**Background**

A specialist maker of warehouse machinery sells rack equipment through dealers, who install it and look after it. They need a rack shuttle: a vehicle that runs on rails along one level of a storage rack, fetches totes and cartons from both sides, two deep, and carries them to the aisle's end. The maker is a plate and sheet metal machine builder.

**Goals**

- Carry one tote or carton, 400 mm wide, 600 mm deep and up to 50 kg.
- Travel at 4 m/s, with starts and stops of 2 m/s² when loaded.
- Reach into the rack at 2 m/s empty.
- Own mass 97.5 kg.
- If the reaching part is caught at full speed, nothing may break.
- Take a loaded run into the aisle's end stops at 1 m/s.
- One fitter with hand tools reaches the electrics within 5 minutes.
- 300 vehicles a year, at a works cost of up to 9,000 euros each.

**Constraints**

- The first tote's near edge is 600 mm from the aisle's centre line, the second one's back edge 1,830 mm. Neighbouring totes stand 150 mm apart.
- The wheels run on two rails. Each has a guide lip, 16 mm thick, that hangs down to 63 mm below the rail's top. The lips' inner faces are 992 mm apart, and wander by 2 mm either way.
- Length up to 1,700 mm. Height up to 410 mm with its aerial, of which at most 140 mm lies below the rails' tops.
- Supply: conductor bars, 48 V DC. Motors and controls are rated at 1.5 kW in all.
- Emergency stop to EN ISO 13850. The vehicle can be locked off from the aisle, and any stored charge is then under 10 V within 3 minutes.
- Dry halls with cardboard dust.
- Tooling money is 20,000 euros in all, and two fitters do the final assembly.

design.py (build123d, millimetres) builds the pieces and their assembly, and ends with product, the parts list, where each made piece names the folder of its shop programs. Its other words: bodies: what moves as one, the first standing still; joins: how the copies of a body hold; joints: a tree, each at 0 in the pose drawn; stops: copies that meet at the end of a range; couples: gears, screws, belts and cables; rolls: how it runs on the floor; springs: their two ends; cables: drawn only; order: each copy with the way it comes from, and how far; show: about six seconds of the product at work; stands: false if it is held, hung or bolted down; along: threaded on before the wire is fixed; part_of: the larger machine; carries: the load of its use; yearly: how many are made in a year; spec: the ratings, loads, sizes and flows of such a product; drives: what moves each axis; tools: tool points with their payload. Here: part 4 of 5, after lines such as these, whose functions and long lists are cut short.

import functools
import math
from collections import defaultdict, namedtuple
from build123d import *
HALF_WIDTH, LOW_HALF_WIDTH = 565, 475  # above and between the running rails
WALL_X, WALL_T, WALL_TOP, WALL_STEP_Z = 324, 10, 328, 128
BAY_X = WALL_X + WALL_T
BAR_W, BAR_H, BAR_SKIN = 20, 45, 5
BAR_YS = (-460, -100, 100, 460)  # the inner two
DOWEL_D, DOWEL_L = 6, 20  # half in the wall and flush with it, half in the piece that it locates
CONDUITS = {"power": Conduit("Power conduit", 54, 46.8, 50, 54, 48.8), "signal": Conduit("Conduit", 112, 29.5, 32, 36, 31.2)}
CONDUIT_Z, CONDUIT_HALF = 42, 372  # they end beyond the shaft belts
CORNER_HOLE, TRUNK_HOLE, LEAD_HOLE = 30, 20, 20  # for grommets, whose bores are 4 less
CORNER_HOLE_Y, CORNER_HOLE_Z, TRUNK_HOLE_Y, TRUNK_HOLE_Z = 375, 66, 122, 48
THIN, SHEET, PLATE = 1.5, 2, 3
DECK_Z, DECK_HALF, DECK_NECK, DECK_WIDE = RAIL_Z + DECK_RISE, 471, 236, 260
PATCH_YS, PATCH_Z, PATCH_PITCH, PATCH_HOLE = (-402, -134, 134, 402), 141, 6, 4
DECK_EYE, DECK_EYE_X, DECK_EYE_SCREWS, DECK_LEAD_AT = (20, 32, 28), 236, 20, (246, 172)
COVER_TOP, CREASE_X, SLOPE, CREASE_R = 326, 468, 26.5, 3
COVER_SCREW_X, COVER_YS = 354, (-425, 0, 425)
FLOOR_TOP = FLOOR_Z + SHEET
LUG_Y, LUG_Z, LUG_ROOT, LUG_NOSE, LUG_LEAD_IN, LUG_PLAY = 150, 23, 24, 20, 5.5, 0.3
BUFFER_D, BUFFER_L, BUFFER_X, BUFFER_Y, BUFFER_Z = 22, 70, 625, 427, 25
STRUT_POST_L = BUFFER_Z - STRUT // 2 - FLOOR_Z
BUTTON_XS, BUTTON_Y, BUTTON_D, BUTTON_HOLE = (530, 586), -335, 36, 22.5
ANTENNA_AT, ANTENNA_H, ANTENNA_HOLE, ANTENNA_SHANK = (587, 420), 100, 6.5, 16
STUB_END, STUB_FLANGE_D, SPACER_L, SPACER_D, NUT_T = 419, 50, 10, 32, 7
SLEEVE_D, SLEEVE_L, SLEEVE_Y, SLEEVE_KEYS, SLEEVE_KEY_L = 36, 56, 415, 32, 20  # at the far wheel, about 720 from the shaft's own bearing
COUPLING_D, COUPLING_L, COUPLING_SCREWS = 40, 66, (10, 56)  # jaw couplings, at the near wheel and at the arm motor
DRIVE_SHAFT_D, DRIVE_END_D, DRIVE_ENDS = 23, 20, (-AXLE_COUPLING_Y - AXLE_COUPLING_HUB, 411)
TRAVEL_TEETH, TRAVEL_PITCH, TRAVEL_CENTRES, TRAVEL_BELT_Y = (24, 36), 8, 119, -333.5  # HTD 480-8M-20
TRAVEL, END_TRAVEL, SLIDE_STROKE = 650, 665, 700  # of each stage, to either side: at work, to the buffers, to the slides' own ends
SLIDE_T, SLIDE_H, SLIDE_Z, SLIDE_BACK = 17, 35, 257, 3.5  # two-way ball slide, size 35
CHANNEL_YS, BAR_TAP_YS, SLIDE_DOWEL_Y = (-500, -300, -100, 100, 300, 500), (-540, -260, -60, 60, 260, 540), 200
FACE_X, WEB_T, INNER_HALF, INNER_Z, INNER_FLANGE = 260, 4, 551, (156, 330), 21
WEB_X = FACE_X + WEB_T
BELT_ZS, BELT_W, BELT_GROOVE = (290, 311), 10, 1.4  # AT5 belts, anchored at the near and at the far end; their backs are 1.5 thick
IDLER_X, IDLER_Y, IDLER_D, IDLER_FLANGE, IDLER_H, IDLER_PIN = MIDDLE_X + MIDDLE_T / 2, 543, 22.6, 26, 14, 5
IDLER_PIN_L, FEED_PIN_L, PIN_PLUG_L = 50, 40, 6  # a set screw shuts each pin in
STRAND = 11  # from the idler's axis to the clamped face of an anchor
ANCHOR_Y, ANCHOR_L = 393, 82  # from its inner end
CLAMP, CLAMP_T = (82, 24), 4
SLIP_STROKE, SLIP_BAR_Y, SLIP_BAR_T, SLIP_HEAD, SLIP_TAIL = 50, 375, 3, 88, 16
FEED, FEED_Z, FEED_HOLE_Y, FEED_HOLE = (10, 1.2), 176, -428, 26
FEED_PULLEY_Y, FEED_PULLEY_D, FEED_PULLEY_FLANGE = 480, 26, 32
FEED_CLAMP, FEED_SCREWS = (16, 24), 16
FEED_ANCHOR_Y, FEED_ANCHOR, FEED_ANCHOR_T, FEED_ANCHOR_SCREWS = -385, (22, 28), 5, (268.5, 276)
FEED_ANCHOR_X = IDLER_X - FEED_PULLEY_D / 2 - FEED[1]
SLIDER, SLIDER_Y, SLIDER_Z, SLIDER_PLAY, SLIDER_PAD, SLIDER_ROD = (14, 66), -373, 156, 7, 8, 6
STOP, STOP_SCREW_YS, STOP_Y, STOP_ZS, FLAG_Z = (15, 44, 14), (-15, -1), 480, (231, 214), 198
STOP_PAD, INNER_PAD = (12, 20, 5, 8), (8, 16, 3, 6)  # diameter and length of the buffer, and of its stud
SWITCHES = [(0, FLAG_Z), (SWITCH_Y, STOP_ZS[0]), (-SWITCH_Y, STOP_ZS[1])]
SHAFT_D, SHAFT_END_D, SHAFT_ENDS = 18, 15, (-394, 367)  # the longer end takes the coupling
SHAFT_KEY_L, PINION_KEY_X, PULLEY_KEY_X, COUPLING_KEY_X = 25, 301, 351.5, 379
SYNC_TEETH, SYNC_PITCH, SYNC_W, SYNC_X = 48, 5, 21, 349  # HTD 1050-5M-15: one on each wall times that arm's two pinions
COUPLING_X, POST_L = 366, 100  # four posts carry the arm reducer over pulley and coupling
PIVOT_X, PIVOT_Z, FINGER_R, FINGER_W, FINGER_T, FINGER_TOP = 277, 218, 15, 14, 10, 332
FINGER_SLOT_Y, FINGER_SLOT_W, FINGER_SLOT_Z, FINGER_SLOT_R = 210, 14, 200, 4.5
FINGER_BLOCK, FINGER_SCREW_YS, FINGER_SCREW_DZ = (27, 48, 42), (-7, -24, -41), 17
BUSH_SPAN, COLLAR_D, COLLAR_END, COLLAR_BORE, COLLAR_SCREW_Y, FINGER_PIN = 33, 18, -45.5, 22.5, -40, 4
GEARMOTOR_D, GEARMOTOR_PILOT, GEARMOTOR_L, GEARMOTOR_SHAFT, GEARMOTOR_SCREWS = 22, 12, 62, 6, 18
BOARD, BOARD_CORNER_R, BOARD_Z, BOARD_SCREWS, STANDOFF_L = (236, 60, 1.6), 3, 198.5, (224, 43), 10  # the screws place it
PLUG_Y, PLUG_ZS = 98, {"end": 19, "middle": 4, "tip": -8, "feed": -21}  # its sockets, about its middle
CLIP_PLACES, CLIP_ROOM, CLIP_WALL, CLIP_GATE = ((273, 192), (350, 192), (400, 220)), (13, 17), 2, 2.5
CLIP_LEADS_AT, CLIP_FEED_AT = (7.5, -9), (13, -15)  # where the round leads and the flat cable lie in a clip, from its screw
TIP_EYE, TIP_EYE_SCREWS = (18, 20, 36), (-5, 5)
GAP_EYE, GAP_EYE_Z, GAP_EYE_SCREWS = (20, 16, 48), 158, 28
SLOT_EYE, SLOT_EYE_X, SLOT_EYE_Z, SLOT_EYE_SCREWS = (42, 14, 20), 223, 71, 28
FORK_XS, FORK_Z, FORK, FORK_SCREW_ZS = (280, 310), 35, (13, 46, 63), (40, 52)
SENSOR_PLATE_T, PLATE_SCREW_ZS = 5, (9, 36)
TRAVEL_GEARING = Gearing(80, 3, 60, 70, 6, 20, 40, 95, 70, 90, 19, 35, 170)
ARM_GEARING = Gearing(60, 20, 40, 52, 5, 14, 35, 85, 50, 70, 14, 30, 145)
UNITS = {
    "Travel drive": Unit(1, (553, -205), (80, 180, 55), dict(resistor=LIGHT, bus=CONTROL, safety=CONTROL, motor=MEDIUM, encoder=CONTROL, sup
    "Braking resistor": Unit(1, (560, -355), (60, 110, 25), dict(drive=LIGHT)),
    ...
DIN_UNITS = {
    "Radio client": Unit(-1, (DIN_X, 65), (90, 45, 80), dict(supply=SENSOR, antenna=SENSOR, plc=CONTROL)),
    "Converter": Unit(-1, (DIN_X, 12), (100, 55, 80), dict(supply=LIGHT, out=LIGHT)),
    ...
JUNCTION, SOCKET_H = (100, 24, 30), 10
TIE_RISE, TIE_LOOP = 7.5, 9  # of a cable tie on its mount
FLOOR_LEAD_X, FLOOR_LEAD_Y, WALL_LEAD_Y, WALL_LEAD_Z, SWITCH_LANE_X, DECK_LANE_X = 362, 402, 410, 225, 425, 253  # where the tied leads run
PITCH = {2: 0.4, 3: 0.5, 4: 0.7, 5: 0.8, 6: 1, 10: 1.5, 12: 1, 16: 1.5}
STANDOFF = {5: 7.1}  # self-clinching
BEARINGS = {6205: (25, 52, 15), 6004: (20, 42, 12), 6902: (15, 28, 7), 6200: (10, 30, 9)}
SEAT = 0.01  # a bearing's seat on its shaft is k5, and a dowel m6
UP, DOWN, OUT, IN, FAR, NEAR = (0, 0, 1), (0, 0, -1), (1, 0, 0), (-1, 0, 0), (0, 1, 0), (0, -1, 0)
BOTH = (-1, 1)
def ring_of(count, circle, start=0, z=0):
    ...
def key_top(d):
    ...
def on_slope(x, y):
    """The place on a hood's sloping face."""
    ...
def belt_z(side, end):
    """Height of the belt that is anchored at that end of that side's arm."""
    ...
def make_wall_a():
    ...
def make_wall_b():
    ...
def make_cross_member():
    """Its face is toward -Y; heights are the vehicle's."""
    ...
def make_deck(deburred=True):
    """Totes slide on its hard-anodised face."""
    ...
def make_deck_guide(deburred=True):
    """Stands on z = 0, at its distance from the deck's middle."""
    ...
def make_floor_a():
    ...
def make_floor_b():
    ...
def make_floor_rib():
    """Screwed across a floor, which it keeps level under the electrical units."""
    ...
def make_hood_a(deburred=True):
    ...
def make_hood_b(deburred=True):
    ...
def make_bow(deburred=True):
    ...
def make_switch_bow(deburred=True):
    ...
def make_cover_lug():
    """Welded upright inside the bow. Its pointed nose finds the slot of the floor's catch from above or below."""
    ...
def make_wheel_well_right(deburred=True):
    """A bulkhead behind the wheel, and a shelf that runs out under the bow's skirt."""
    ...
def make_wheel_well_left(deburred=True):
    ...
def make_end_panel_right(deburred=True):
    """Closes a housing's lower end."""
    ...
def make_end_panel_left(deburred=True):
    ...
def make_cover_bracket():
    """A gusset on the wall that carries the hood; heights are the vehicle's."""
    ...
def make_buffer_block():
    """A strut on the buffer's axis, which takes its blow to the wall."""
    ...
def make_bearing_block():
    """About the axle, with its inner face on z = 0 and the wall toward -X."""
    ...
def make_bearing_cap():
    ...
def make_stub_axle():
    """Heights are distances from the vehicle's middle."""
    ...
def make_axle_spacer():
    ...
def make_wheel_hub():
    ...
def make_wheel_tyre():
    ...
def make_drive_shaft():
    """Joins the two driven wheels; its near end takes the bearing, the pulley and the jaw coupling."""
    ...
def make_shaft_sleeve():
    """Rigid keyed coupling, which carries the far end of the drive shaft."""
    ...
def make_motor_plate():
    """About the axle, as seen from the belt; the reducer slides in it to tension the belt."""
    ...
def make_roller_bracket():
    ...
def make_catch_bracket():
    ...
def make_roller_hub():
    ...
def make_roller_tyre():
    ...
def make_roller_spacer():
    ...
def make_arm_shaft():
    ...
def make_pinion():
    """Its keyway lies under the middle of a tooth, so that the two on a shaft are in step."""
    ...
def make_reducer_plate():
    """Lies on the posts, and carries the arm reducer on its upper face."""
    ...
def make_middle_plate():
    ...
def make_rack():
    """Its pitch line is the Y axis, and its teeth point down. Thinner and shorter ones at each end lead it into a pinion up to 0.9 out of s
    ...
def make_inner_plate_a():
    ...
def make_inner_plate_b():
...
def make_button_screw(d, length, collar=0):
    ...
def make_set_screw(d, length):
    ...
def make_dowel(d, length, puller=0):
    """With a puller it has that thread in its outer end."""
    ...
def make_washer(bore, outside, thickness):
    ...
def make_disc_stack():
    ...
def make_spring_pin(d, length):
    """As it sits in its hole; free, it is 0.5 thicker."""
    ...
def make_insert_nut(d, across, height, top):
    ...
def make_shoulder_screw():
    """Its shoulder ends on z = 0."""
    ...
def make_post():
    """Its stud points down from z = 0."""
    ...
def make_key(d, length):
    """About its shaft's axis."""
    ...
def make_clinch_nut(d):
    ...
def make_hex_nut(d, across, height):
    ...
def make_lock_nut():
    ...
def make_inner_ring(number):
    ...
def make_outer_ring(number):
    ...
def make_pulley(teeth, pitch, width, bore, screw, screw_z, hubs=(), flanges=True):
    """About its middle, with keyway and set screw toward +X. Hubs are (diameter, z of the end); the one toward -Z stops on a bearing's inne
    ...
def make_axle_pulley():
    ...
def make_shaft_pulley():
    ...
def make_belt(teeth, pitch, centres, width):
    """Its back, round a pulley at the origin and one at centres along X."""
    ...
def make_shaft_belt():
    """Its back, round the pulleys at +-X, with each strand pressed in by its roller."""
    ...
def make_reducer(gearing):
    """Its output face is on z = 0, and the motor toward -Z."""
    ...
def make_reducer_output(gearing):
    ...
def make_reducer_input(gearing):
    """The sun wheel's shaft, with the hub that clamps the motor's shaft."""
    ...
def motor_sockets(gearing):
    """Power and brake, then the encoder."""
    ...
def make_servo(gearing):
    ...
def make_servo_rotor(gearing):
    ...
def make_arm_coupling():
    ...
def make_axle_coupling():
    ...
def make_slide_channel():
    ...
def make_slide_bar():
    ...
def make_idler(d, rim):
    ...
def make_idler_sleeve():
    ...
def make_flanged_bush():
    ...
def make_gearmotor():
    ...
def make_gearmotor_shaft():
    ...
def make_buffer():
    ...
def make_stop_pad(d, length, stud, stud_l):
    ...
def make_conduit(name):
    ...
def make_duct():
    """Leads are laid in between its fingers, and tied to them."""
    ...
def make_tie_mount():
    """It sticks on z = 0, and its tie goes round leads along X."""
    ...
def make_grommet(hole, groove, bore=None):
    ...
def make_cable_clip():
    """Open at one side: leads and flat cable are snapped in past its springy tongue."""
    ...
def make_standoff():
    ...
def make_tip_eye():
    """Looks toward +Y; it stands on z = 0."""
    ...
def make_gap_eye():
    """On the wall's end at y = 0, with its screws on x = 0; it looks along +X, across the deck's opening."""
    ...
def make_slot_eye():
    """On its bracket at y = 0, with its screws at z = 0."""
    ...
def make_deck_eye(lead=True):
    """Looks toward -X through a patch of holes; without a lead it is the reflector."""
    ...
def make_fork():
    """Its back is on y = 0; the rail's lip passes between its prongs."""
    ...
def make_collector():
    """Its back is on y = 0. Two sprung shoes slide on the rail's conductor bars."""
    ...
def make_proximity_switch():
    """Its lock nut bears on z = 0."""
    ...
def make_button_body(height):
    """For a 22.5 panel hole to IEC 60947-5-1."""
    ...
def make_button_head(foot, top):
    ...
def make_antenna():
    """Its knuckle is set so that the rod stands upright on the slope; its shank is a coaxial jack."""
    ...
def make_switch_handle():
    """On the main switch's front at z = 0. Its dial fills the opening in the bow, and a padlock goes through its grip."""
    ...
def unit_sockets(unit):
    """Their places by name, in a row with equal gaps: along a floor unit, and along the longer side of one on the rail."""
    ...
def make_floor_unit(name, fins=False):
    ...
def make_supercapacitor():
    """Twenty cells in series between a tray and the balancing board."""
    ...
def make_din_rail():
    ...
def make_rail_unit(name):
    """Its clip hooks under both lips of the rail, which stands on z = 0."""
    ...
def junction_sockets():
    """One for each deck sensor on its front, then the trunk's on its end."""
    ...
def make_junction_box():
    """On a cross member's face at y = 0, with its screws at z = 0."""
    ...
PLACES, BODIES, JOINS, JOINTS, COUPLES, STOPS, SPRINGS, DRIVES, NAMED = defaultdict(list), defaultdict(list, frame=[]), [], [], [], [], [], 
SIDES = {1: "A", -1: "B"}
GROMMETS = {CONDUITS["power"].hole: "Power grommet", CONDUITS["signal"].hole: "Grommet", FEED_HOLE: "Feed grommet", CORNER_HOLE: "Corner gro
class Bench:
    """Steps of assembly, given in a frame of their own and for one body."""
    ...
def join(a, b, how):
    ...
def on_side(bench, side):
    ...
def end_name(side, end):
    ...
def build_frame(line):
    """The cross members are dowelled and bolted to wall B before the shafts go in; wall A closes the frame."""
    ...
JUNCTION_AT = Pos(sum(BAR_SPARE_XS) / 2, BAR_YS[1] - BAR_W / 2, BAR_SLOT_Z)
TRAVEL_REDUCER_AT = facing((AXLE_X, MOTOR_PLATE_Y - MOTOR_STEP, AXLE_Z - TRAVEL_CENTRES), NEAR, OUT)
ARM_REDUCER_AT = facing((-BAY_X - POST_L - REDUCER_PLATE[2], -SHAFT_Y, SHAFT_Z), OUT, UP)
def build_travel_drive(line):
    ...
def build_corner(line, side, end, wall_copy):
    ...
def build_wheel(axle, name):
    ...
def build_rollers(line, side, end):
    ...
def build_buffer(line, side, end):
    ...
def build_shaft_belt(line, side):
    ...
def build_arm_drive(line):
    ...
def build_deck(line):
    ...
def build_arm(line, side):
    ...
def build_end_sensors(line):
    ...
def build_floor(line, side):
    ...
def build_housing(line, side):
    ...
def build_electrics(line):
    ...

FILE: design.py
def build_cover(line, side):
    letter, bay = SIDES[side], on_side(line, side)
    cover = bay.aside()
    front = cover.put("Bow" if side > 0 else "Switch bow")
    lugs = cover.put("Cover lug", *[Pos(0, end * LUG_Y, LUG_Z) for end in BOTH], way=IN)
    wells = [cover.put(f"Wheel well {hand}", way=IN, travel=320) for hand in ("left", "right")]
    top = cover.put(f"Hood {letter}")
    for pair in [(other, front) for other in (*lugs, *wells, top)] + [(well, top) for well in wells]:
        join(*pair, "weld")  # TIG
    if side > 0:
        for x, name in zip(BUTTON_XS, ("Stop", "Start")):
            hole = cover.at(on_slope(x, BUTTON_Y))
            hole.unit({f"{name} button": None, f"{name} button head": None}, travel=70)
            hole.put("Panel nut", Pos(0, 0, -THIN) * Rot(180, 0, 0), way=DOWN)
    else:
        hole = cover.at(on_slope(*ANTENNA_AT))
        hole.put("Antenna")
        hole.put("Antenna nut", Pos(0, 0, -THIN) * Rot(180, 0, 0), way=DOWN, travel=25)
    bay.mount(f"cover {letter}", cover, path=[(BUFFER_L, 0, 0), (0, 0, 340)])  # with three screws out, it slides out of the floor's catches and off the buffers, and lifts
    bay.screw("Flanged screw M6x10", [(COVER_SCREW_X, y, COVER_TOP) for y in COVER_YS], UP)


def build_shuttle():
    line = Bench()
    walls = build_frame(line)
    for side in BOTH:
        build_floor(line, side)
        build_shaft_belt(line, side)
    build_arm_drive(line)
    build_travel_drive(line)
    axles = {end_name(side, end): build_corner(line, side, end, walls[side]) for side in BOTH for end in BOTH}
    for side in BOTH:
        build_housing(line, side)
        for end in BOTH:
            build_rollers(line, side, end)
            build_buffer(line, side, end)
    build_deck(line)
    for side in (1, -1):
        build_arm(line, side)
    build_end_sensors(line)
    build_electrics(line)
    for name, axle in axles.items():
        build_wheel(axle, name)
    for side in BOTH:
        build_cover(line, side)
    return line.steps


ORDER = build_shuttle()


# Wiring and the arms' belts
#
# 48 V, 40 A, 2 x 6 mm2: conductor bars > current collector with its fuse > main switch, pole 1 > charge contactor > blocking
#     diode > store bar of the main fuse block. The diode lets nothing back, so the shoes are dead off the bars.
# 48 V, 10 A at first, 2 x 1.5 mm2: the precharge resistor bridges the charge contactor, so a flat shuttle starts from its bars.
#     They fill the capacitor to 36 V in 75 s, converter and PLC start, and at 44 V the PLC closes the contactor.
# 48 V, 60 A, 2 x 10 mm2: supercapacitor > store bar. It carries the peaks and bridges the gaps.
# 48 V, 30 A, 2 x 6 mm2: store bar > main switch, pole 2, whose other contact stays free while the switch is on.
# Main switch off: pole 1 parts the bars from everything else, and pole 2 lays the store bar on the discharge resistor
#     (2 x 1.5 mm2), which takes the capacitor's 12.7 kJ and leaves under 5 V after 2 minutes; its lamp is lit until then. Two
#     pilot contacts open the safety relay's channels, and the third is spare.
#     Only the collector and its lead to the switch stay live, while the rack's bars are.
# 48 V: store bar > drive contactor > 60 A, 2 x 10 mm2 > travel drive (80 A peak), and 25 A, 2 x 4 mm2 > arm drive (18 A peak).
# 24 V, 15 A: store bar > 10 A, 2 x 1.5 mm2 > converter > fuse terminals > PLC (4 A), safety relay (2 A), radio client (1 A).
# 24 V, 2 x 5 A: fuse terminals > 4 x 1.5 mm2 > an instant contact of the safety relay for each arm > signal terminals (arm A)
#     or feed terminals (arm B), where the PLC's RS-485 pair joins it > flat cable (3 + 3 + 2 cores of 0.25 mm2) > finger board >
#     four finger motors (1 A peak each) with their encoders, and two tip sensors.
# 5 V, 0.2 A: made on each finger board, for its controller and the encoders.
# Travel motor and its brake: travel drive, 4 x 4 + 2 x 0.5 mm2; its encoder and the braking resistor: travel drive.
# Arm motor and its brake: arm drive, 4 x 1.5 + 2 x 0.5 mm2; its encoder: arm drive. Both drives: CANopen and 24 V from the PLC.
# Stop button: both channels to the safety relay (stop category 1). At once it cuts the fingers of both arms and makes both
#     drives brake on their ramps, into the store or the braking resistor: from 4.2 m/s the travel drive takes 2.1 s at 2 m/s2,
#     which the wheels pass to the rails without sliding. After 2.5 s it takes their torque off, drops the drive contactor and
#     lets the brakes close. Without power the brakes close by their springs; the travel brake's 15 N m locks no wheel either.
# Start button, slot sensor, fork barriers and the charge contactor's coil: signal terminals > PLC.
# Proximity switches and overhang sensors: PLC. Deck sensors: junction box > PLC.

CABLES, WORLD = [], Bench()
POWER, SIGNAL, MOTOR, ENCODER = "black rubber", "grey plastic", "orange plastic", "green plastic"
LANE_Z, COIL_R, COIL_TURNS = FLOOR_TOP + TIE_RISE, 16, 6
BUNDLE = [(-1.6 * u, 1.6 * v, 1.6 * u * v) for u in BOTH for v in BOTH]  # four leads side by side, whichever way they run


def along(bench, d, *corners):
    """The points of a cable that runs straight from corner to corner, and bends at each to 3.2 diameters."""
    corners = [Vector(corner) for corner in corners]
    legs = [(b - a).normalized() for a, b in zip(corners, corners[1:])]
    points = [(corners[0], legs[0])]
    for corner, before, after in zip(corners[1:], legs, legs[1:]):
        reach = 3.2 * d * math.tan(math.radians(before.get_angle(after)) / 2)
        points += [(corner - before * reach, before), (corner + after * reach, after)]
    return [[bench.body, bench.point(point), bench.way(way)] for point, way in points + [(corners[-1], legs[-1])]]


def cable(d, finish, *corners, bench=WORLD):
    CABLES.append({"d": d, "finish": finish, "through": along(bench, d, *corners)})


def seen_from(side, points):
    """From the vehicle's frame to that side's, or back."""
    return [(side * x, side * y, z) for x, y, z in points]


def socket(name, which, height):
    """A unit's socket, and the corner at that height over it, in the frame of the unit's side."""
    unit = {**UNITS, **DIN_UNITS}[name]
    x, y, z = WORLD.at(Pos(*unit.at, FLOOR_TOP + SOCKET_H)).point(unit_sockets(unit)[which])
    return [(x, y, z), (x, y, height)]


def link(side, d, finish, start, end, height, *between):
    cable(d, finish, *socket(*start, height), *between, *socket(*end, height)[::-1], bench=on_side(WORLD, side))


def from_lane(x, *plug):
    """Up from a lane on the floor or in a duct, across, and down into a socket."""
    tip, (u, y, height) = socket(*plug)
    return [(x, y, LANE_Z), (x, y, height), (u, y, height), tip]


def ducted(side, d, lane, start, end):
    cable(d, SIGNAL, *from_lane(lane, *start)[::-1], *from_lane(lane, *end), bench=on_side(WORLD, side))


def crossing(d, finish, conduit, offset, side_b, side_a):
    """Through a conduit. Each side gives the x at which the cable turns out of its line, and its corners from there on."""
    y, z = CONDUITS[conduit].y + offset[0], CONDUIT_Z + offset[1]
    cable(d, finish, *seen_from(-1, side_b(-y, z))[::-1], *side_a(y, z))


def riser(x, *plug, aside=False):
    """Out of a conduit to x, if need be aside to the socket's line, then up and over into it."""
    tip, corner = socket(*plug)
    return lambda y, z: [(x, y, z), *[(x, corner[1], z)] * aside, (x, corner[1] if aside else y, corner[2]), corner, tip]


def motor_socket(reducer_at, gearing, number, lead):
    """The corner so far in front of a motor's socket, and the socket."""
    x, y, z = motor_sockets(gearing)[number]
    return [WORLD.at(reducer_at).point((x + SOCKET_H + step, y, z - gearing.length)) for step in (lead, 0)]


def coiled(side, d, finish, place, depth, coil_z, onward):
    """From a plug under the hood down through a spiral, which lets the cover be set aside before the plug is pulled."""
    bay = on_side(WORLD, side)
    plug = [WORLD.at(on_slope(*place)).point((0, 0, -z)) for z in (depth, depth + 14)]
    (x, y, _), lead = plug[1], -math.copysign(d + 1, place[1])
    turns = [math.radians(90 * k) for k in range(1, 4 * COIL_TURNS)]
    spiral = [[bay.body, bay.point((x + COIL_R * (1 - math.cos(a)), y + lead * a / math.tau, coil_z - COIL_R * math.sin(a))), bay.way((math.sin(a), 0, -math.cos(a)))] for a in turns]
    last = y + lead * COIL_TURNS
    CABLES.append({"d": d, "finish": finish, "through": along(bay, d, *plug, (x, y, coil_z)) + spiral + along(bay, d, (x, last, coil_z), *onward(x, last))})


def floor_run(end, number, lane, *plug):
    """From a corner of the housing through the floor's ties, into the duct's open end, and on to a socket."""
    dx, dy, dz = BUNDLE[number]
    y, z = end * FLOOR_LEAD_Y + dy, LANE_Z + dz
    return [(FLOOR_LEAD_X + dx, y, z), (lane, y, z), *from_lane(lane, *plug)]


def wire_power():
    fuse, switch, charge, x = "Main fuse", "Main switch", "Charge contactor", FORK_XS[0] + 1
    cable(13, POWER, (x, -LOW_HALF_WIDTH - SENSOR_PLATE_T, CORNER_HOLE_Z), (x, -CORNER_HOLE_Y, CORNER_HOLE_Z), (385, -CORNER_HOLE_Y, CORNER_HOLE_Z), (385, -CORNER_HOLE_Y, 155),
          *socket(switch, "collector", 155)[::-1], bench=on_side(WORLD, -1))
    link(-1, 7, POWER, (switch, "resistor"), ("Discharge resistor", "switch"), 120)
    crossing(13, POWER, "power", (-8, 8), riser(415, switch, "rail", 165), riser(450, charge, "rail", 200))
    crossing(13, POWER, "power", (8, 8), riser(415, switch, "store", 165), riser(430, fuse, "discharge", 137, aside=True))
    link(1, 7, POWER, (charge, "bypass"), ("Precharge resistor", "contactor"), 190)
    link(1, 13, POWER, (charge, "store"), ("Blocking diode", "anode"), 115)
    link(1, 13, POWER, ("Blocking diode", "cathode"), (fuse, "charge"), 165)
    link(1, 15, POWER, ("Supercapacitor", "power"), (fuse, "capacitor"), 165)
    link(1, 15, POWER, (fuse, "contactor"), ("Drive contactor", "power"), 125)
    link(1, 15, POWER, (fuse, "travel"), ("Travel drive", "supply"), 140)
    crossing(11, POWER, "power", (7, -8), riser(436, "Arm drive", "supply", 150), riser(445, fuse, "arm", 125, aside=True))
    crossing(7, POWER, "power", (-7, -8), riser(440, "Converter", "supply", 125), riser(460, fuse, "converter", 100, aside=True))
    link(1, 7, POWER, ("Travel drive", "resistor"), ("Braking resistor", "drive"), 100)
    corner, plug = motor_socket(TRAVEL_REDUCER_AT, TRAVEL_GEARING, 0, 42)
    cable(11, MOTOR, *socket("Travel drive", "motor", 140), (*corner[:2], 140), corner, plug)
    (corner, plug), start = motor_socket(TRAVEL_REDUCER_AT, TRAVEL_GEARING, 1, 22), socket("Travel drive", "encoder", 110)
    cable(6, ENCODER, *start, (corner[0], *start[1][1:]), (*corner[:2], 110), corner, plug)
    for number, (d, finish, name, height) in enumerate(((9, MOTOR, "motor", 175), (6, ENCODER, "encoder", 195))):
        plug = motor_socket(ARM_REDUCER_AT, ARM_GEARING, number, 0)[1]
        cable(d, finish, *seen_from(-1, socket("Arm drive", name, height)), (*plug[:2], height), plug)


def wire_controls():
    fuses, relay, terminals = "Fuse terminals", "Safety relay", "Signal terminals"
    link(-1, 7, POWER, ("Converter", "out"), (fuses, "converter"), 122)
    link(-1, 5, POWER, (fuses, "plc"), ("PLC", "supply"), 140)
    link(-1, 7, POWER, (fuses, "safety"), (relay, "supply"), 122)
    link(-1, 4, POWER, (fuses, "radio"), ("Radio client", "supply"), 110)
    link(-1, 4, SIGNAL, (relay, "plc"), ("PLC", "safety"), 115)
    link(-1, 4, SIGNAL, (relay, "switch"), ("Main switch", "safety"), 130)
    link(-1, 5, POWER, (relay, "fingers"), ("Feed terminals", "relay"), 115)
    link(-1, 4, SIGNAL, ("PLC", "fingers"), ("Feed terminals", "plc"), 128)
    ducted(-1, 4, 576, ("PLC", "radio", 105), ("Radio client", "plc", 115))
    ducted(-1, 5, 581, ("PLC", "arm", 105), ("Arm drive", "bus", 80))
    ducted(-1, 4, 586, (relay, "arm", 115), ("Arm drive", "safety", 80))
    crossing(9, SIGNAL, "signal", (5.5, 0), riser(402, "PLC", "trunk", 125), riser(402, terminals, "plc", 110))
    crossing(8, SIGNAL, "signal", (-5.5, 0), riser(402, relay, "trunk", 130), riser(402, terminals, "safety", 110))
    link(1, 5, SIGNAL, (terminals, "bus"), ("Travel drive", "bus"), 92, (530, -120, 92), (530, -200, 92))
    link(1, 4, SIGNAL, (terminals, "torque"), ("Travel drive", "safety"), 105, (572, -120, 105), (572, -200, 105))
    link(1, 4, SIGNAL, (terminals, "drive"), ("Drive contactor", "coil"), 100)
    ducted(1, 4, 502, (terminals, "charge", 85), ("Charge contactor", "coil", 190))
    depth = 42 + SOCKET_H
    coiled(1, 5, SIGNAL, (BUTTON_XS[0], BUTTON_Y), depth, 150, lambda x, y: [(x, y, LANE_Z), *from_lane(x, terminals, "stop", 85)])
    coiled(1, 4, SIGNAL, (BUTTON_XS[1], BUTTON_Y), depth, 150, lambda x, y: [(x, y, 105), (495, y, 105), (495, y, LANE_Z), *from_lane(495, terminals, "start", 85)])
    coiled(-1, 3, POWER, ANTENNA_AT, ANTENNA_SHANK, 180, lambda x, y: [(x, y, 130), (591, y - 30, 70), (591, y - 30, LANE_Z), *from_lane(591, "Radio client", "antenna", 132)])


def wire_sensors():
    bay = on_side(WORLD, -1)
    for number, ((y, z), drop, (dx, dz)) in enumerate(zip(SWITCHES, (35, 80, -170), ((-2.1, 1.2), (0, -2.4), (2.1, 1.2))), 1):
        x, (foot, *rest) = SWITCH_LANE_X + dx, from_lane(SWITCH_LANE_X + dx, "PLC", f"switch{(2, 1, 3)[number - 1]}", 105)
        cable(4, SIGNAL, (BAY_X + 28 + SOCKET_H, y, z), (x, y, z), (x, drop, z), (x, drop, LANE_Z + dz), (x, foot[1], LANE_Z + dz), *rest, bench=bay)
    for end, name in zip(BOTH, ("far", "near")):
        x, y = BAY_X + 5, end * WALL_LEAD_Y
        cable(4, SIGNAL, (x, end * HALF_WIDTH, GAP_EYE_Z), (x, end * 525, GAP_EYE_Z), (x, end * 525, WALL_LEAD_Z), (x, y, WALL_LEAD_Z), (x, y, 55), *floor_run(end, 3, 566, "PLC", name, 105), bench=bay)
    plugs, trunk = (seen_from(-1, [WORLD.at(JUNCTION_AT).point(point) for point in points]) for points in (junction_sockets()[0], junction_sockets()[1:]))
    (x, y, z), = trunk
    cable(6, SIGNAL, (x + SOCKET_H, y, z), (x + 30, y, z), (295, TRUNK_HOLE_Y, TRUNK_HOLE_Z), (390, TRUNK_HOLE_Y, TRUNK_HOLE_Z), (450, TRUNK_HOLE_Y, 65), (560, TRUNK_HOLE_Y, 65), (560, TRUNK_HOLE_Y, LANE_Z),
          *from_lane(560, "PLC", "sensors", 108), bench=bay)
    for y, (dx, dy, dz), (u, v, w) in zip(PATCH_YS, [BUNDLE[k] for k in (0, 2, 3, 1)], plugs):
        way, x, z = math.copysign(1, DECK_LEAD_AT[1] - y), DECK_EYE_X + 7, DECK_Z + THIN + TIE_RISE + dz
        hole = DECK_LEAD_AT[0] + dx, DECK_LEAD_AT[1] + dy
        lane = [(x, y + way * 26, z), (DECK_LANE_X + dx, y + way * 50, z), (DECK_LANE_X + dx, hole[1] - way * 20, z)] if abs(hole[1] - y) > 100 else []
        cable(3, SIGNAL, (x, y + way * DECK_EYE[1] / 2, z), *lane, (*hole, z + 1.5), (*hole, w - dx), (u, hole[1], w - dx), (u, v + SOCKET_H, w), bench=bay)
    starts = [(SLOT_EYE_X, BAR_YS[0] - BAR_W / 2 - PLATE, SLOT_EYE_Z + 1), *[(x, -LOW_HALF_WIDTH - SENSOR_PLATE_T, CORNER_HOLE_Z + BUNDLE[k][2]) for k, x in enumerate(FORK_XS, 1)]]
    for number, (start, name, lane) in enumerate(zip(starts, ("slot", "fork1", "fork2"), (484, 476, 488))):
        dx, dy, dz = BUNDLE[number]
        y, z, x = dy - CORNER_HOLE_Y, CORNER_HOLE_Z + dz, FLOOR_LEAD_X + dx
        cable(3, SIGNAL, start, (start[0], y, start[2]), (x, y, z), (x, y, LANE_Z + dz), *floor_run(-1, number, lane, "Signal terminals", name, 85))


def round_idler(stage, y, z, end, diameter):
    """From the wall's side of an idler to the deck's."""
    radius, turns = diameter / 2 + 0.05, [math.radians(45 * k) for k in range(5)]
    return [[stage.body, stage.point((IDLER_X + radius * math.cos(a), y + end * radius * math.sin(a), z)), stage.way((-math.sin(a), end * math.cos(a), 0))] for a in turns]


def wire_arm(side):
    bay = on_side(WORLD, side)
    middle, inner, slider = (bay.at(body=f"{stage} {SIDES[side]}") for stage in ("middle", "inner", "feed slider"))

    def clips(end, across, up, count=2, at=CLIP_LEADS_AT):
        """Through the clips, toward the board."""
        return [(WEB_X + at[0] + across, end * (y + lead), z + at[1] + up) for y, z in CLIP_PLACES[:count][::-1] for lead in (12, -12)]

    def to_board(end, name):
        x, z = WEB_X + STANDOFF_L + BOARD[2] + 3.3, BOARD_Z + PLUG_ZS[name]
        return [(x, end * (BOARD[0] / 2 + 15), z), (x, end * (PLUG_Y - 3 * (name == "feed")), z)]

    for end in BOTH:
        z, grip, d = belt_z(side, end), STRAND + BELT_GROOVE / 2, BELT_GROOVE
        fixed = along(bay, d, *[(IDLER_X + grip, end * y, z) for y in (SLIP_BAR_Y + CLAMP[0], SLIP_BAR_Y)])
        moving = along(inner, d, *[(IDLER_X - grip, end * y, z) for y in (ANCHOR_Y, ANCHOR_Y + CLAMP[0])])
        CABLES.append({"d": d, "finish": "black rubber", "through": fixed + round_idler(middle, -end * IDLER_Y, z, -end, IDLER_D + d) + moving})
        motor = FINGER_BLOCK[1] + PLATE + GEARMOTOR_L + SOCKET_H
        outer, middle_y = end * (INNER_HALF - motor), end * (FINGER_SLOT_Y + motor)
        path = clips(end, -2, 2, 3)
        cable(3, SIGNAL, (PIVOT_X, outer, PIVOT_Z), (PIVOT_X, outer - end * 4, PIVOT_Z), *path[:3], (path[-1][0], end * (FINGER_SLOT_Y - 25), path[-1][2]), *to_board(end, "end"), bench=inner)
        path = clips(end, 2, 2, 1)[-1]
        cable(3, SIGNAL, (PIVOT_X, middle_y, PIVOT_Z), (PIVOT_X, middle_y + end * 37, PIVOT_Z), (path[0], middle_y + end * 37, path[2]), (path[0], end * (FINGER_SLOT_Y - 30), path[2]), *to_board(end, "middle"), bench=inner)
        x, y, z = WEB_X + 1 + TIP_EYE[0] / 2, end * (INNER_HALF - TIP_EYE[1] - SOCKET_H), INNER_Z[0] + WEB_T + 10
        path = clips(end, -2, -2)[0]
        cable(3, SIGNAL, (x, y, z), (x, end * 450, z), *[(path[0], end * reach, path[2]) for reach in (420, 165)], *to_board(end, "tip"), bench=inner)

    # High-flex flat cable, 8 x 0.25 mm2. A slack loop between the floor's ties and the wall pays out the slider's stroke.
    d, (lane, *plug) = FEED[1], (480, "Signal terminals", "feed", 85) if side > 0 else (571, "Feed terminals", "feed", 95)
    wall_x, inner_x = WALL_X - STOP[0] / 2 + SLIDER[0] / 2 - SLIDER_PAD - d / 2, FEED_ANCHOR_X + d / 2
    (x, y, z), *run = floor_run(-1, 3 if side > 0 else 0, lane, *plug)
    fixed = along(bay, d, *run[::-1], (x + 12, y, z), (x + 12, y, 50), (440, FEED_HOLE_Y, 70), (440, FEED_HOLE_Y, 110), (365, FEED_HOLE_Y, 130), (365, FEED_HOLE_Y, FEED_Z), (BAY_X + 15, FEED_HOLE_Y, FEED_Z))
    fixed += along(slider, d, (WALL_X, FEED_HOLE_Y, FEED_Z), (wall_x, FEED_HOLE_Y, FEED_Z), (wall_x, SLIDER_Y - SLIDER[1] / 2 + FEED_CLAMP[0], FEED_Z))
    first, last = clips(-1, 0, 0, at=CLIP_FEED_AT)[::3]
    moving = along(inner, d, (inner_x, FEED_ANCHOR_Y + 12, FEED_Z), (inner_x, FEED_ANCHOR_Y - 17, FEED_Z), (first[0], FEED_ANCHOR_Y - 17, first[2]), last, *to_board(-1, "feed"))
    CABLES.append({"d": d, "finish": SIGNAL, "through": fixed + round_idler(middle, FEED_PULLEY_Y, FEED_Z, 1, FEED_PULLEY_D + d) + moving})


wire_power()
wire_controls()
wire_sensors()
for arm in BOTH:
    wire_arm(arm)


def copies(name, piece):
    return [place * piece for place in PLACES[name]]


if __name__ == "__main__":
    assembly = Compound(children=[
        *copies("Wall A", make_wall_a()),  # Wall A
        *copies("Wall B", make_wall_b()),  # Wall B
        *copies("Cross member", make_cross_member()),  # Cross member
        *copies("Deck", make_deck()),  # Deck

        *copies("Deck guide", make_deck_guide()),  # Deck guide
        *copies("Floor A", make_floor_a()),  # Floor A
        *copies("Floor B", make_floor_b()),  # Floor B
        *copies("Floor rib", make_floor_rib()),  # Floor rib
        *copies("Hood A", make_hood_a()),  # Hood A
        *copies("Hood B", make_hood_b()),  # Hood B
        *copies("Bow", make_bow()),  # Bow
        *copies("Switch bow", make_switch_bow()),  # Switch bow
        *copies("Cover lug", make_cover_lug()),  # Cover lug
        *copies("Wheel well right", make_wheel_well_right()),  # Wheel well right
        *copies("Wheel well left", make_wheel_well_left()),  # Wheel well left
        *copies("End panel A right", make_end_panel_right()),  # End panel A right
        *copies("End panel A left", make_end_panel_left()),  # End panel A left
        *copies("End panel B right", make_end_panel_right()),  # End panel B right
        *copies("End panel B left", make_end_panel_left()),  # End panel B left
        *copies("Cover bracket", make_cover_bracket()),  # Cover bracket
        *copies("Buffer block", make_buffer_block()),  # Buffer block
        *copies("Bearing block", make_bearing_block()),  # Bearing block
        *copies("Bearing cap", make_bearing_cap()),  # Bearing cap
        *copies("Stub axle", make_stub_axle()),  # Stub axle
        *copies("Axle spacer", make_axle_spacer()),  # Axle spacer
        *copies("Wheel hub", make_wheel_hub()),  # Wheel hub
        *copies("Wheel tyre", make_wheel_tyre()),  # Wheel tyre
        *copies("Drive shaft", make_drive_shaft()),  # Drive shaft
        *copies("Shaft sleeve", make_shaft_sleeve()),  # Shaft sleeve
        *copies("Motor plate", make_motor_plate()),  # Motor plate
        *copies("Roller bracket", make_roller_bracket()),  # Roller bracket
        *copies("Catch bracket", make_catch_bracket()),  # Catch bracket
        *copies("Roller hub", make_roller_hub()),  # Roller hub
        *copies("Roller tyre", make_roller_tyre()),  # Roller tyre
        *copies("Roller spacer", make_roller_spacer()),  # Roller spacer
        *copies("Arm shaft", make_arm_shaft()),  # Arm shaft
        *copies("Pinion", make_pinion()),  # Pinion
        *copies("Reducer plate", make_reducer_plate()),  # Reducer plate
        *copies("Middle plate", make_middle_plate()),  # Middle plate
        *copies("Rack", make_rack()),  # Rack
        *copies("Inner plate A", make_inner_plate_a()),  # Inner plate A
        *copies("Inner plate B", make_inner_plate_b()),  # Inner plate B
        *copies("Finger block", make_finger_block()),  # Finger block
        *copies("Finger", make_finger()),  # Finger
        *copies("Finger shaft", make_finger_shaft()),  # Finger shaft
        *copies("Motor flange", make_motor_flange()),  # Motor flange
        *copies("Belt anchor", make_belt_anchor()),  # Belt anchor
        *copies("Belt take-up", make_belt_take_up()),  # Belt take-up
        *copies("Slip bar", make_slip_bar()),  # Slip bar
        *copies("Slip pad", make_slip_pad()),  # Slip pad
        *copies("Belt clamp", make_belt_clamp()),  # Belt clamp
        *copies("Cable clamp", make_cable_clamp()),  # Cable clamp
        *copies("Cable block", make_cable_block()),  # Cable block
        *copies("Feed spring", make_feed_spring()),  # Feed spring
        *copies("Cable anchor", make_cable_anchor()),  # Cable anchor
        *copies("Tensioner", make_tensioner()),  # Tensioner
        *copies("Stop block", make_stop_block()),  # Stop block
        *copies("Inner stop", make_inner_stop()),  # Inner stop
        *copies("Idler spacer", make_idler_spacer()),  # Idler spacer
        *copies("Sensor plate", make_sensor_plate()),  # Sensor plate
        *copies("Sensor bracket", make_sensor_bracket()),  # Sensor bracket
        *copies("Finger board", make_finger_board()),  # Finger board
        *copies("Bearing 6205 inner ring", make_inner_ring(6205)),  # Bearing 6205 inner ring
        *copies("Bearing 6205 outer ring", make_outer_ring(6205)),  # Bearing 6205 outer ring
        *copies("Bearing 6004 inner ring", make_inner_ring(6004)),  # Bearing 6004 inner ring
        *copies("Bearing 6004 outer ring", make_outer_ring(6004)),  # Bearing 6004 outer ring
        *copies("Bearing 6902 inner ring", make_inner_ring(6902)),  # Bearing 6902 inner ring
        *copies("Bearing 6902 outer ring", make_outer_ring(6902)),  # Bearing 6902 outer ring
        *copies("Bearing 6200 inner ring", make_inner_ring(6200)),  # Bearing 6200 inner ring
        *copies("Bearing 6200 outer ring", make_outer_ring(6200)),  # Bearing 6200 outer ring
        *copies("Key 5x5x25", make_key(SHAFT_END_D, SHAFT_KEY_L)),  # Key 5x5x25
        *copies("Key 6x6x20", make_key(DRIVE_END_D, SLEEVE_KEY_L)),  # Key 6x6x20
        *copies("Key 6x6x28", make_key(DRIVE_END_D, 28)),  # Key 6x6x28
        *copies("Flanged screw M6x10", make_button_screw(6, 10, collar=13.6)),  # Flanged screw M6x10
        *copies("Disc spring stack", make_disc_stack()),  # Disc spring stack
        *copies("Shoulder screw", make_shoulder_screw()),  # Shoulder screw
        *copies("Motor post", make_post()),  # Motor post
        *copies("Low head screw M5x12", make_cap_screw(5, 12, head=9, height=1.5)),  # Low head screw M5x12
        *copies("Low head screw M10x45", make_cap_screw(10, 45, head=16, height=6)),  # Low head screw M10x45
        *copies("Washer M10", make_washer(10.5, 20, 2)),  # Washer M10
        *copies("Insert nut M6", make_insert_nut(6, 10, 5.2, 7)),  # Insert nut M6
        *copies("Insert nut M10", make_insert_nut(10, 16, 8.4, 11.4)),  # Insert nut M10
        *copies("Idler pin 5x40", make_dowel(IDLER_PIN, FEED_PIN_L, puller=3)),  # Idler pin 5x40
        *copies("Idler pin 5x50", make_dowel(IDLER_PIN, IDLER_PIN_L, puller=3)),  # Idler pin 5x50
        *copies("Spring pin 4x28", make_spring_pin(FINGER_PIN, 28)),  # Spring pin 4x28
        *copies("Lock nut", make_lock_nut()),  # Lock nut
        *copies("Standoff", make_standoff()),  # Standoff
        *copies("Travel motor", make_servo(TRAVEL_GEARING)),  # Travel motor
        *copies("Travel motor rotor", make_servo_rotor(TRAVEL_GEARING)),  # Travel motor rotor
        *copies("Travel reducer", make_reducer(TRAVEL_GEARING)),  # Travel reducer
        *copies("Travel reducer output", make_reducer_output(TRAVEL_GEARING)),  # Travel reducer output
        *copies("Travel reducer input", make_reducer_input(TRAVEL_GEARING)),  # Travel reducer input
        *copies("Arm motor", make_servo(ARM_GEARING)),  # Arm motor
        *copies("Arm motor rotor", make_servo_rotor(ARM_GEARING)),  # Arm motor rotor
        *copies("Arm reducer", make_reducer(ARM_GEARING)),  # Arm reducer
        *copies("Arm reducer output", make_reducer_output(ARM_GEARING)),  # Arm reducer output
        *copies("Arm reducer input", make_reducer_input(ARM_GEARING)),  # Arm reducer input
        *copies("Axle pulley", make_axle_pulley()),  # Axle pulley
        *copies("Motor pulley", make_pulley(TRAVEL_TEETH[0], TRAVEL_PITCH, 26, TRAVEL_GEARING.shaft, 5, 0)),  # Motor pulley
        *copies("Shaft pulley", make_shaft_pulley()),  # Shaft pulley
        *copies("Travel belt", make_belt(TRAVEL_TEETH, TRAVEL_PITCH, TRAVEL_CENTRES, 20)),  # Travel belt
        *copies("Shaft belt", make_shaft_belt()),  # Shaft belt
        *copies("Jaw coupling", make_arm_coupling()),  # Jaw coupling
        *copies("Axle coupling", make_axle_coupling()),  # Axle coupling
        *copies("Slide channel", make_slide_channel()),  # Slide channel
        *copies("Slide bar", make_slide_bar()),  # Slide bar
        *copies("Idler", make_idler(IDLER_D, IDLER_FLANGE)),  # Idler
        *copies("Idler sleeve", make_idler_sleeve()),  # Idler sleeve
        *copies("Cable pulley", make_idler(FEED_PULLEY_D, FEED_PULLEY_FLANGE)),  # Cable pulley
        *copies("Cable pulley sleeve", make_idler_sleeve()),  # Cable pulley sleeve
        *copies("Finger motor", make_gearmotor()),  # Finger motor
        *copies("Finger motor shaft", make_gearmotor_shaft()),  # Finger motor shaft
        *copies("Finger bush", make_flanged_bush()),  # Finger bush
        *copies("Buffer", make_buffer()),  # Buffer
        *copies("Stop pad", make_stop_pad(*STOP_PAD)),  # Stop pad
        *copies("Inner stop pad", make_stop_pad(*INNER_PAD)),  # Inner stop pad
        *copies("Power grommet", make_grommet(CONDUITS["power"].hole, WALL_T, CONDUITS["power"].grip)),  # Power grommet
        *copies("Grommet", make_grommet(CONDUITS["signal"].hole, WALL_T, CONDUITS["signal"].grip)),  # Grommet
        *copies("Corner grommet", make_grommet(CORNER_HOLE, WALL_T)),  # Corner grommet
        *copies("Trunk grommet", make_grommet(TRUNK_HOLE, WALL_T)),  # Trunk grommet
        *copies("Deck grommet", make_grommet(LEAD_HOLE, SHEET + THIN)),  # Deck grommet
        *copies("Feed grommet", make_grommet(FEED_HOLE, WALL_T)),  # Feed grommet
        *copies("Power conduit", make_conduit("power")),  # Power conduit
        *copies("Conduit", make_conduit("signal")),  # Conduit
        *copies("Wiring duct", make_duct()),  # Wiring duct
        *copies("Tie mount", make_tie_mount()),  # Tie mount
        *copies("Cable clip", make_cable_clip()),  # Cable clip
        *copies("Tip sensor", make_tip_eye()),  # Tip sensor
        *copies("Overhang sensor", make_gap_eye()),  # Overhang sensor
        *copies("Slot sensor", make_slot_eye()),  # Slot sensor
        *copies("Deck sensor", make_deck_eye()),  # Deck sensor
        *copies("Deck reflector", make_deck_eye(lead=False)),  # Deck reflector
        *copies("Fork barrier", make_fork()),  # Fork barrier
        *copies("Current collector", make_collector()),  # Current collector
        *copies("Proximity switch", make_proximity_switch()),  # Proximity switch
        *copies("Junction box", make_junction_box()),  # Junction box
        *copies("Stop button", make_button_body(10)),  # Stop button
        *copies("Stop button head", make_button_head(12.5, 17)),  # Stop button head
        *copies("Start button", make_button_body(13)),  # Start button
        *copies("Start button head", make_button_head(14, 16)),  # Start button head
        *copies("Panel nut", make_hex_nut(22, 27, 5)),  # Panel nut
        *copies("Antenna", make_antenna()),  # Antenna
        *copies("Antenna nut", make_hex_nut(6, 10, 3.2)),  # Antenna nut
        *copies("DIN rail", make_din_rail()),  # DIN rail
        *copies("Travel drive", make_floor_unit("Travel drive", fins=True)),  # Travel drive
        *copies("Arm drive", make_floor_unit("Arm drive", fins=True)),  # Arm drive
        *copies("Braking resistor", make_floor_unit("Braking resistor", fins=True)),  # Braking resistor
        *copies("Precharge resistor", make_floor_unit("Precharge resistor", fins=True)),  # Precharge resistor
        *copies("Discharge resistor", make_floor_unit("Discharge resistor", fins=True)),  # Discharge resistor
        *copies("Supercapacitor", make_supercapacitor()),  # Supercapacitor
        *copies("Drive contactor", make_floor_unit("Drive contactor")),  # Drive contactor
        *copies("Charge contactor", make_floor_unit("Charge contactor")),  # Charge contactor
        *copies("Main fuse", make_floor_unit("Main fuse")),  # Main fuse
        *copies("Blocking diode", make_floor_unit("Blocking diode", fins=True)),  # Blocking diode
        *copies("Main switch", make_floor_unit("Main switch")),  # Main switch
        *copies("Main switch handle", make_switch_handle()),  # Main switch handle
        *copies("Signal terminals", make_floor_unit("Signal terminals")),  # Signal terminals
        *copies("PLC", make_rail_unit("PLC")),  # PLC
        *copies("Safety relay", make_rail_unit("Safety relay")),  # Safety relay
        *copies("Converter", make_rail_unit("Converter")),  # Converter
        *copies("Fuse terminals", make_rail_unit("Fuse terminals")),  # Fuse terminals
        *copies("Feed terminals", make_rail_unit("Feed terminals")),  # Feed terminals
        *copies("Radio client", make_rail_unit("Radio client")),  # Radio client
        *copies("Button screw M3x6", make_button_screw(3, 6)),  # Button screw M3x6
        *copies("Button screw M3x10", make_button_screw(3, 10)),  # Button screw M3x10
        *copies("Button screw M3x12", make_button_screw(3, 12)),  # Button screw M3x12
        *copies("Button screw M4x6", make_button_screw(4, 6)),  # Button screw M4x6
        *copies("Button screw M4x8", make_button_screw(4, 8)),  # Button screw M4x8
        *copies("Button screw M4x12", make_button_screw(4, 12)),  # Button screw M4x12
        *copies("Button screw M5x10", make_button_screw(5, 10)),  # Button screw M5x10
        *copies("Button screw M5x12", make_button_screw(5, 12)),  # Button screw M5x12
        *copies("Button screw M6x16", make_button_screw(6, 16)),  # Button screw M6x16
        *copies("Cap screw M2x6", make_cap_screw(2, 6)),  # Cap screw M2x6
        *copies("Cap screw M3x10", make_cap_screw(3, 10)),  # Cap screw M3x10
        *copies("Cap screw M3x16", make_cap_screw(3, 16)),  # Cap screw M3x16
        *copies("Cap screw M4x12", make_cap_screw(4, 12)),  # Cap screw M4x12
        *copies("Cap screw M4x16", make_cap_screw(4, 16)),  # Cap screw M4x16
        *copies("Cap screw M4x20", make_cap_screw(4, 20)),  # Cap screw M4x20
        *copies("Cap screw M4x30", make_cap_screw(4, 30)),  # Cap screw M4x30
        *copies("Cap screw M5x16", make_cap_screw(5, 16)),  # Cap screw M5x16
        *copies("Cap screw M5x20", make_cap_screw(5, 20)),  # Cap screw M5x20
        *copies("Cap screw M5x25", make_cap_screw(5, 25)),  # Cap screw M5x25
        *copies("Cap screw M5x40", make_cap_screw(5, 40)),  # Cap screw M5x40
        *copies("Cap screw M6x16", make_cap_screw(6, 16)),  # Cap screw M6x16
        *copies("Cap screw M6x20", make_cap_screw(6, 20)),  # Cap screw M6x20
        *copies("Cap screw M6x25", make_cap_screw(6, 25)),  # Cap screw M6x25
        *copies("Cap screw M6x40", make_cap_screw(6, 40)),  # Cap screw M6x40
        *copies("Clinch nut M4", make_clinch_nut(4)),  # Clinch nut M4
        *copies("Clinch nut M6", make_clinch_nut(6)),  # Clinch nut M6
        *copies("Clinch standoff M5x12", make_washer(5, STANDOFF[5], STRUT_POST_L)),  # Clinch standoff M5x12
        *copies("Countersunk screw M3x8", make_countersunk_screw(3, 8)),  # Countersunk screw M3x8
        *copies("Countersunk screw M3x10", make_countersunk_screw(3, 10)),  # Countersunk screw M3x10
        *copies("Countersunk screw M3x12", make_countersunk_screw(3, 12)),  # Countersunk screw M3x12
        *copies("Countersunk screw M4x12", make_countersunk_screw(4, 12)),  # Countersunk screw M4x12
        *copies("Countersunk screw M4x20", make_countersunk_screw(4, 20)),  # Countersunk screw M4x20
        *copies("Countersunk screw M4x25", make_countersunk_screw(4, 25)),  # Countersunk screw M4x25
        *copies("Countersunk screw M5x12", make_countersunk_screw(5, 12)),  # Countersunk screw M5x12
        *copies("Countersunk screw M5x20", make_countersunk_screw(5, 20)),  # Countersunk screw M5x20
        *copies("Countersunk screw M6x20", make_countersunk_screw(6, 20)),  # Countersunk screw M6x20
        *copies("Dowel 4x16", make_dowel(4, 16)),  # Dowel 4x16
        *copies("Locating dowel", make_dowel(DOWEL_D + SEAT, DOWEL_L, puller=4)),  # Locating dowel
        *copies("Set screw M4x6", make_set_screw(4, 6)),  # Set screw M4x6
        *copies("Set screw M4x10", make_set_screw(4, 10)),  # Set screw M4x10
        *copies("Set screw M5x6", make_set_screw(5, 6)),  # Set screw M5x6
        *copies("Set screw M5x10", make_set_screw(5, 10)),  # Set screw M5x10
        *copies("Set screw M6x6", make_set_screw(6, 6)),  # Set screw M6x6
    ])


def made(folder, material, finish, **words):
    return {"folder": folder, "material": material, "finish": finish, **words}


def bought(name, finish, grams, material="steel", threads=(), **words):
    return {"bought": name, "finish": finish, "material": material, "grams": grams, **({"threads": list(threads)} if threads else {}), **words}


def thread(points, way, d, depth, pitch=None, male=False):
    """Threads that start at points and run against way."""
    return [{"male": male, "d": d, "pitch": pitch or PITCH[d], "from": list(p), "to": [a - depth * b for a, b in zip(p, way)]} for p in points]


def gear_motor_pieces(name, gearing, motor, motor_grams, reducer_grams):
    g, reducer = gearing, f"planetary reducer, size {gearing.frame}, {gearing.ratio}:1"
    taps = thread(ring_of(4, g.circle, 45), UP, g.screw, 12) + thread(ring_of(4, g.motor_circle, 45, -g.length), DOWN, 5, 12)
    return {f"{name} motor": bought(motor, BLACK, 0.75 * motor_grams), f"{name} motor rotor": bought(motor, "steel", 0.25 * motor_grams),
            f"{name} reducer": bought(reducer, "aluminium", 0.7 * reducer_grams, threads=taps),
            f"{name} reducer output": bought(reducer, "steel", 0.2 * reducer_grams), f"{name} reducer input": bought(reducer, "steel", 0.1 * reducer_grams)}


def pulley_piece(teeth, pitch, bore, screw, z, grams):
    return bought(f"timing pulley HTD {pitch}M, {teeth} teeth, bore {bore} with keyway", "aluminium", grams, "aluminium", thread([(key_top(bore) + 10, 0, z)], OUT, screw, 9.7))


AL, AL_SHEET, STEEL, STAINLESS = "aluminium 6061-T6", "aluminium 5052-H32", "steel C45", "stainless steel 304"
ORANGE, GREY, DARK, BLUE, BLACK, RED = "#d2400f paint", "#a3a9b8 paint", "#4b4b4d paint", "#1c4fcb plastic", "black plastic", "#8a3a38 plastic"
STANDARDS = {"Cap screw": "ISO4762", "Countersunk screw": "ISO10642", "Button screw": "ISO7380", "Set screw": "ISO4026", "Dowel": "ISO2338", "Clinch nut": "CLINCH", "Clinch standoff": "STANDOFF"}
SLIDE = f"two-way telescopic ball slide 35 x 17 x 1130, stroke {SLIDE_STROKE}"
IDLER, CABLE_PULLEY = "AT5 idler pulley, 15 teeth, for a 10 belt, with ball bearings, bore 5", "smooth flanged pulley 26 x 11 with ball bearings, bore 5"
GEARMOTOR = "planetary gear motor 22 mm, 24 V 6 W, 100:1, with Hall encoder"
STOP_BUTTON, START_BUTTON = "emergency stop button 22 mm, two opening contacts, 24 V", "push button 22 mm with green lamp, 24 V"
MAIN_SWITCH = "DC changeover switch-disconnector 48 V 63 A, two poles and three pilot contacts, with padlockable handle"
STORE_RESISTOR = "power resistor 4.7 ohm 150 W in aluminium case, 15 kJ a pulse, with thermal cut-out"

PIECES = {
    "Wall A": made("wall_a", AL, DARK),
    "Wall B": made("wall_b", AL, DARK),
    "Cross member": made("cross_member", AL, "#6b6865 paint"),
    "Deck": made("deck", AL_SHEET, "aluminium"),
    "Deck guide": made("deck_guide", STAINLESS, "stainless steel"),
    "Floor A": made("floor_a", AL_SHEET, "aluminium"),
    "Floor B": made("floor_b", AL_SHEET, "aluminium"),
    "Floor rib": made("floor_rib", AL_SHEET, "aluminium"),
    "Hood A": made("hood_a", AL_SHEET, ORANGE),
    "Hood B": made("hood_b", AL_SHEET, ORANGE),
    "Bow": made("bow", AL_SHEET, ORANGE),
    "Switch bow": made("switch_bow", AL_SHEET, ORANGE),
    "Cover lug": made("cover_lug", AL_SHEET, ORANGE),
    "Wheel well right": made("wheel_well_right", AL_SHEET, ORANGE),
    "Wheel well left": made("wheel_well_left", AL_SHEET, ORANGE),
    "End panel A right": made("end_panel_right", AL_SHEET, ORANGE),
    "End panel A left": made("end_panel_left", AL_SHEET, ORANGE),
    "End panel B right": made("end_panel_right", AL_SHEET, GREY),
    "End panel B left": made("end_panel_left", AL_SHEET, GREY),
    "Cover bracket": made("cover_bracket", AL_SHEET, "aluminium"),
    "Buffer block": made("buffer_block", AL, "aluminium"),
    "Bearing block": made("bearing_block", AL, DARK),
    "Bearing cap": made("bearing_cap", "mild steel S235", "zinc steel"),
    "Stub axle": made("stub_axle", STEEL, "zinc steel"),
    "Axle spacer": made("axle_spacer", STEEL, "blackened steel"),
    "Wheel hub": made("wheel_hub", AL, "aluminium"),
    "Wheel tyre": made("wheel_tyre", "TPU", BLUE),
    "Drive shaft": made("drive_shaft", STEEL, "blackened steel"),
    "Shaft sleeve": made("shaft_sleeve", STEEL, "blackened steel"),
    "Motor plate": made("motor_plate", AL, "aluminium"),
    "Roller bracket": made("roller_bracket", AL, "#7d7a75 paint"),
    "Catch bracket": made("catch_bracket", AL, "#7d7a75 paint"),
    "Roller hub": made("roller_hub", AL, "aluminium"),
    "Roller tyre": made("roller_tyre", "TPU", "#4f6fd8 plastic"),
    "Roller spacer": made("roller_spacer", STEEL, "zinc steel"),
    "Arm shaft": made("arm_shaft", STEEL, "blackened steel"),
    "Pinion": made("pinion", STEEL, "blackened steel"),
    "Reducer plate": made("reducer_plate", AL, "aluminium"),
    "Middle plate": made("middle_plate", AL, "#8a8a8c paint"),
    "Rack": made("rack", STEEL, "blackened steel"),
    "Inner plate A": made("inner_plate_a", "aluminium 6063-T6", "aluminium"),
    "Inner plate B": made("inner_plate_b", "aluminium 6063-T6", "aluminium"),
    "Finger block": made("finger_block", AL, "aluminium"),
    "Finger": made("finger", STEEL, "blackened steel"),
    "Finger shaft": made("finger_shaft", STEEL, "blackened steel"),
    "Motor flange": made("motor_flange", "mild steel S235", "zinc steel"),
    "Belt anchor": made("belt_anchor", AL, "aluminium"),
    "Belt take-up": made("belt_take_up", AL, "aluminium"),
    "Slip bar": made("slip_bar", "mild steel S235", "blackened steel"),
    "Slip pad": made("slip_pad", "brass C360", "brass"),
    "Belt clamp": made("belt_clamp", AL, "aluminium"),
    "Cable clamp": made("cable_clamp", AL, "aluminium"),
    "Cable block": made("cable_block", "acetal (POM)", BLACK),
    "Feed spring": made("feed_spring", "spring steel", "steel"),
    "Cable anchor": made("cable_anchor", AL, "aluminium"),
    "Tensioner": made("tensioner", AL, "aluminium"),
    "Stop block": made("stop_block", AL, "aluminium"),
    "Inner stop": made("inner_stop", AL, "aluminium"),
    "Idler spacer": made("idler_spacer", AL, "aluminium"),
    "Sensor plate": made("sensor_plate", "mild steel S235", "zinc steel"),
    "Sensor bracket": made("sensor_bracket", "mild steel S235", "blackened steel"),
    "Finger board": made("finger_board", "FR4", "green"),
    **{name: {"bought": f"{STANDARDS[kind]} {size}", "finish": "zinc steel"} for name in PLACES for kind, _, size in [name.rpartition(" ")] if kind in STANDARDS},
    **{f"Bearing {number} {ring} ring": {"bought": f"BEARING {number}"} for number in BEARINGS for ring in ("inner", "outer")},
    **{name: bought(f"parallel key DIN 6885 A {name[4:]}", "steel", grams) for name, grams in (("Key 5x5x25", 5), ("Key 6x6x20", 5), ("Key 6x6x28", 8))},
    "Flanged screw M6x10": bought("flanged button head screw ISO 7380-2 M6x10", "zinc steel", 4, threads=thread([(0, 0, 0)], UP, 6, 10, male=True)),
    "Disc spring stack": bought("four disc springs DIN 2093 A 10 x 5.2 x 0.5 in series, 3 free, 330 N at 2.25", "blackened steel", 1),
    "Shoulder screw": bought("shoulder screw 6 x 130, M5", "steel", 33, threads=thread([(0, 0, 0)], UP, 5, 9.5, male=True)),
    "Motor post": bought("hexagon spacer M6 x 100, male and female", "zinc steel", 66, threads=thread([(0, 0, 0)], UP, 6, 9, male=True) + thread([(0, 0, POST_L)], UP, 6, 14)),
    "Locating dowel": bought("hardened pull-out dowel DIN 7979 6 m6 x 20", "steel", 4),
    "Low head screw M10x45": bought("low head cap screw DIN 7984 M10x45", "blackened steel", 31, threads=thread([(0, 0, 0)], UP, 10, 45, male=True)),
    "Low head screw M5x12": bought("ultra-low head screw M5x12, head 9 x 1.5", "blackened steel", 2, threads=thread([(0, 0, 0)], UP, 5, 12, male=True)),
    "Washer M10": {"bought": "ISO7089 M10"},
    **{f"Insert nut M{d}": {"bought": f"ISO7040 M{d}"} for d in (6, 10)},
    **{f"Idler pin 5x{length}": bought(f"hardened pull-out dowel DIN 7979 5 x {length}", "steel", grams) for length, grams in ((FEED_PIN_L, 6), (IDLER_PIN_L, 7))},
    "Spring pin 4x28": bought("slotted spring pin ISO 8752 4 x 28", "blackened steel", 2),
    "Lock nut": bought("self-locking shaft nut KM5, M25 x 1.5", "steel", 28, threads=thread([(0, 0, NUT_T)], UP, 25, NUT_T, 1.5)),
    "Standoff": bought("hexagon spacer M3 x 10, tapped through", "brass", 2, "brass", thread([(0, 0, STANDOFF_L)], UP, 3, STANDOFF_L)),
    **gear_motor_pieces("Travel", TRAVEL_GEARING, "servo motor 48 V 1000 W, 3.2 N m, 3000 rpm, with 24 V holding brake of 3.2 N m and absolute encoder", 3600, 2100),
    **gear_motor_pieces("Arm", ARM_GEARING, "servo motor 48 V 400 W, 1.27 N m, 3000 rpm and 4500 at most, with 24 V holding brake and absolute encoder", 1750, 1000),
    "Axle pulley": pulley_piece(TRAVEL_TEETH[1], TRAVEL_PITCH, DRIVE_END_D, 5, 16.5, 460),
    "Motor pulley": pulley_piece(TRAVEL_TEETH[0], TRAVEL_PITCH, TRAVEL_GEARING.shaft, 5, 0, 190),
    "Shaft pulley": pulley_piece(SYNC_TEETH, SYNC_PITCH, SHAFT_END_D, 4, 0, 250),
    "Travel belt": bought("timing belt HTD 480-8M-20", "black rubber", 55, "rubber"),
    "Shaft belt": bought("timing belt HTD 1050-5M-15, polyurethane with steel cords", "black rubber", 75, "rubber"),
    "Jaw coupling": bought("jaw coupling 40 x 66 with steel hubs, 26 N m rated and 52 peak, bores 15 and 14 with keyways", "steel", 420,
                           threads=thread([(COUPLING_D / 2, 0, z) for z in COUPLING_SCREWS], OUT, 5, 10.2)),
    "Axle coupling": bought("jaw coupling 40 x 66, 21 N m rated and 42 peak, bores 20 with keyways", "aluminium", 160, "aluminium",
                            thread([(COUPLING_D / 2, 0, z) for z in COUPLING_SCREWS], OUT, 5, 7.2)),
    "Slide channel": bought(SLIDE, "zinc steel", 1800),
    "Slide bar": bought(SLIDE, "zinc steel", 1650, threads=thread([(SLIDE_T, y, 0) for y in BAR_TAP_YS], OUT, 6, 11)),
    "Idler": bought(IDLER, "#c5d0a8 plastic", 12, "aluminium"),
    "Idler sleeve": bought(IDLER, "steel", 4),
    "Cable pulley": bought(CABLE_PULLEY, BLACK, 10, "plastic"),
    "Cable pulley sleeve": bought(CABLE_PULLEY, "steel", 4),
    "Finger motor": bought(GEARMOTOR, "steel", 95, threads=thread(ring_of(2, GEARMOTOR_SCREWS, 90), UP, 2, 5)),
    "Finger motor shaft": bought(GEARMOTOR, "steel", 10),
    "Finger bush": bought("flanged plain bush 12 x 14 x 9, self-lubricating", "bronze", 4, "sintered bronze"),
    "Buffer": bought("polyurethane buffer 22 x 70 with steel sleeve, 3 kN at 35", "#b9bcba plastic", 34, "polyurethane"),
    **{name: bought(f"cellular polyurethane buffer {d} x {length} with M{stud} stud", "#d9c58a plastic", grams, "polyurethane", thread([(0, 0, 0)], UP, stud, stud_l, male=True))
       for name, (d, length, stud, stud_l), grams in (("Stop pad", STOP_PAD, 5), ("Inner stop pad", INNER_PAD, 2))},
    **{name: bought(f"rubber grommet for a {hole} hole, groove {WALL_T}", "black rubber", hole // 5, "rubber") for hole, name in GROMMETS.items()},
    "Deck grommet": bought(f"rubber grommet for a {LEAD_HOLE} hole, groove {SHEET + THIN}", "black rubber", 2, "rubber"),
    "Power conduit": bought("rigid PVC conduit 50, 744 long", "grey plastic", 255, "plastic"),
    "Conduit": bought("rigid PVC conduit 32, 744 long", "grey plastic", 125, "plastic"),
    "Wiring duct": bought("slotted wiring duct 40 x 40, 760 long", "grey plastic", 200, "plastic"),
    "Tie mount": bought("self-adhesive mount 12 x 12 with cable tie", BLACK, 1, "plastic"),
    "Cable clip": bought("snap-in cable clip 13 x 17 with M4 insert", BLACK, 3, "plastic", thread([(0, 0, 0)], IN, 4, 10)),
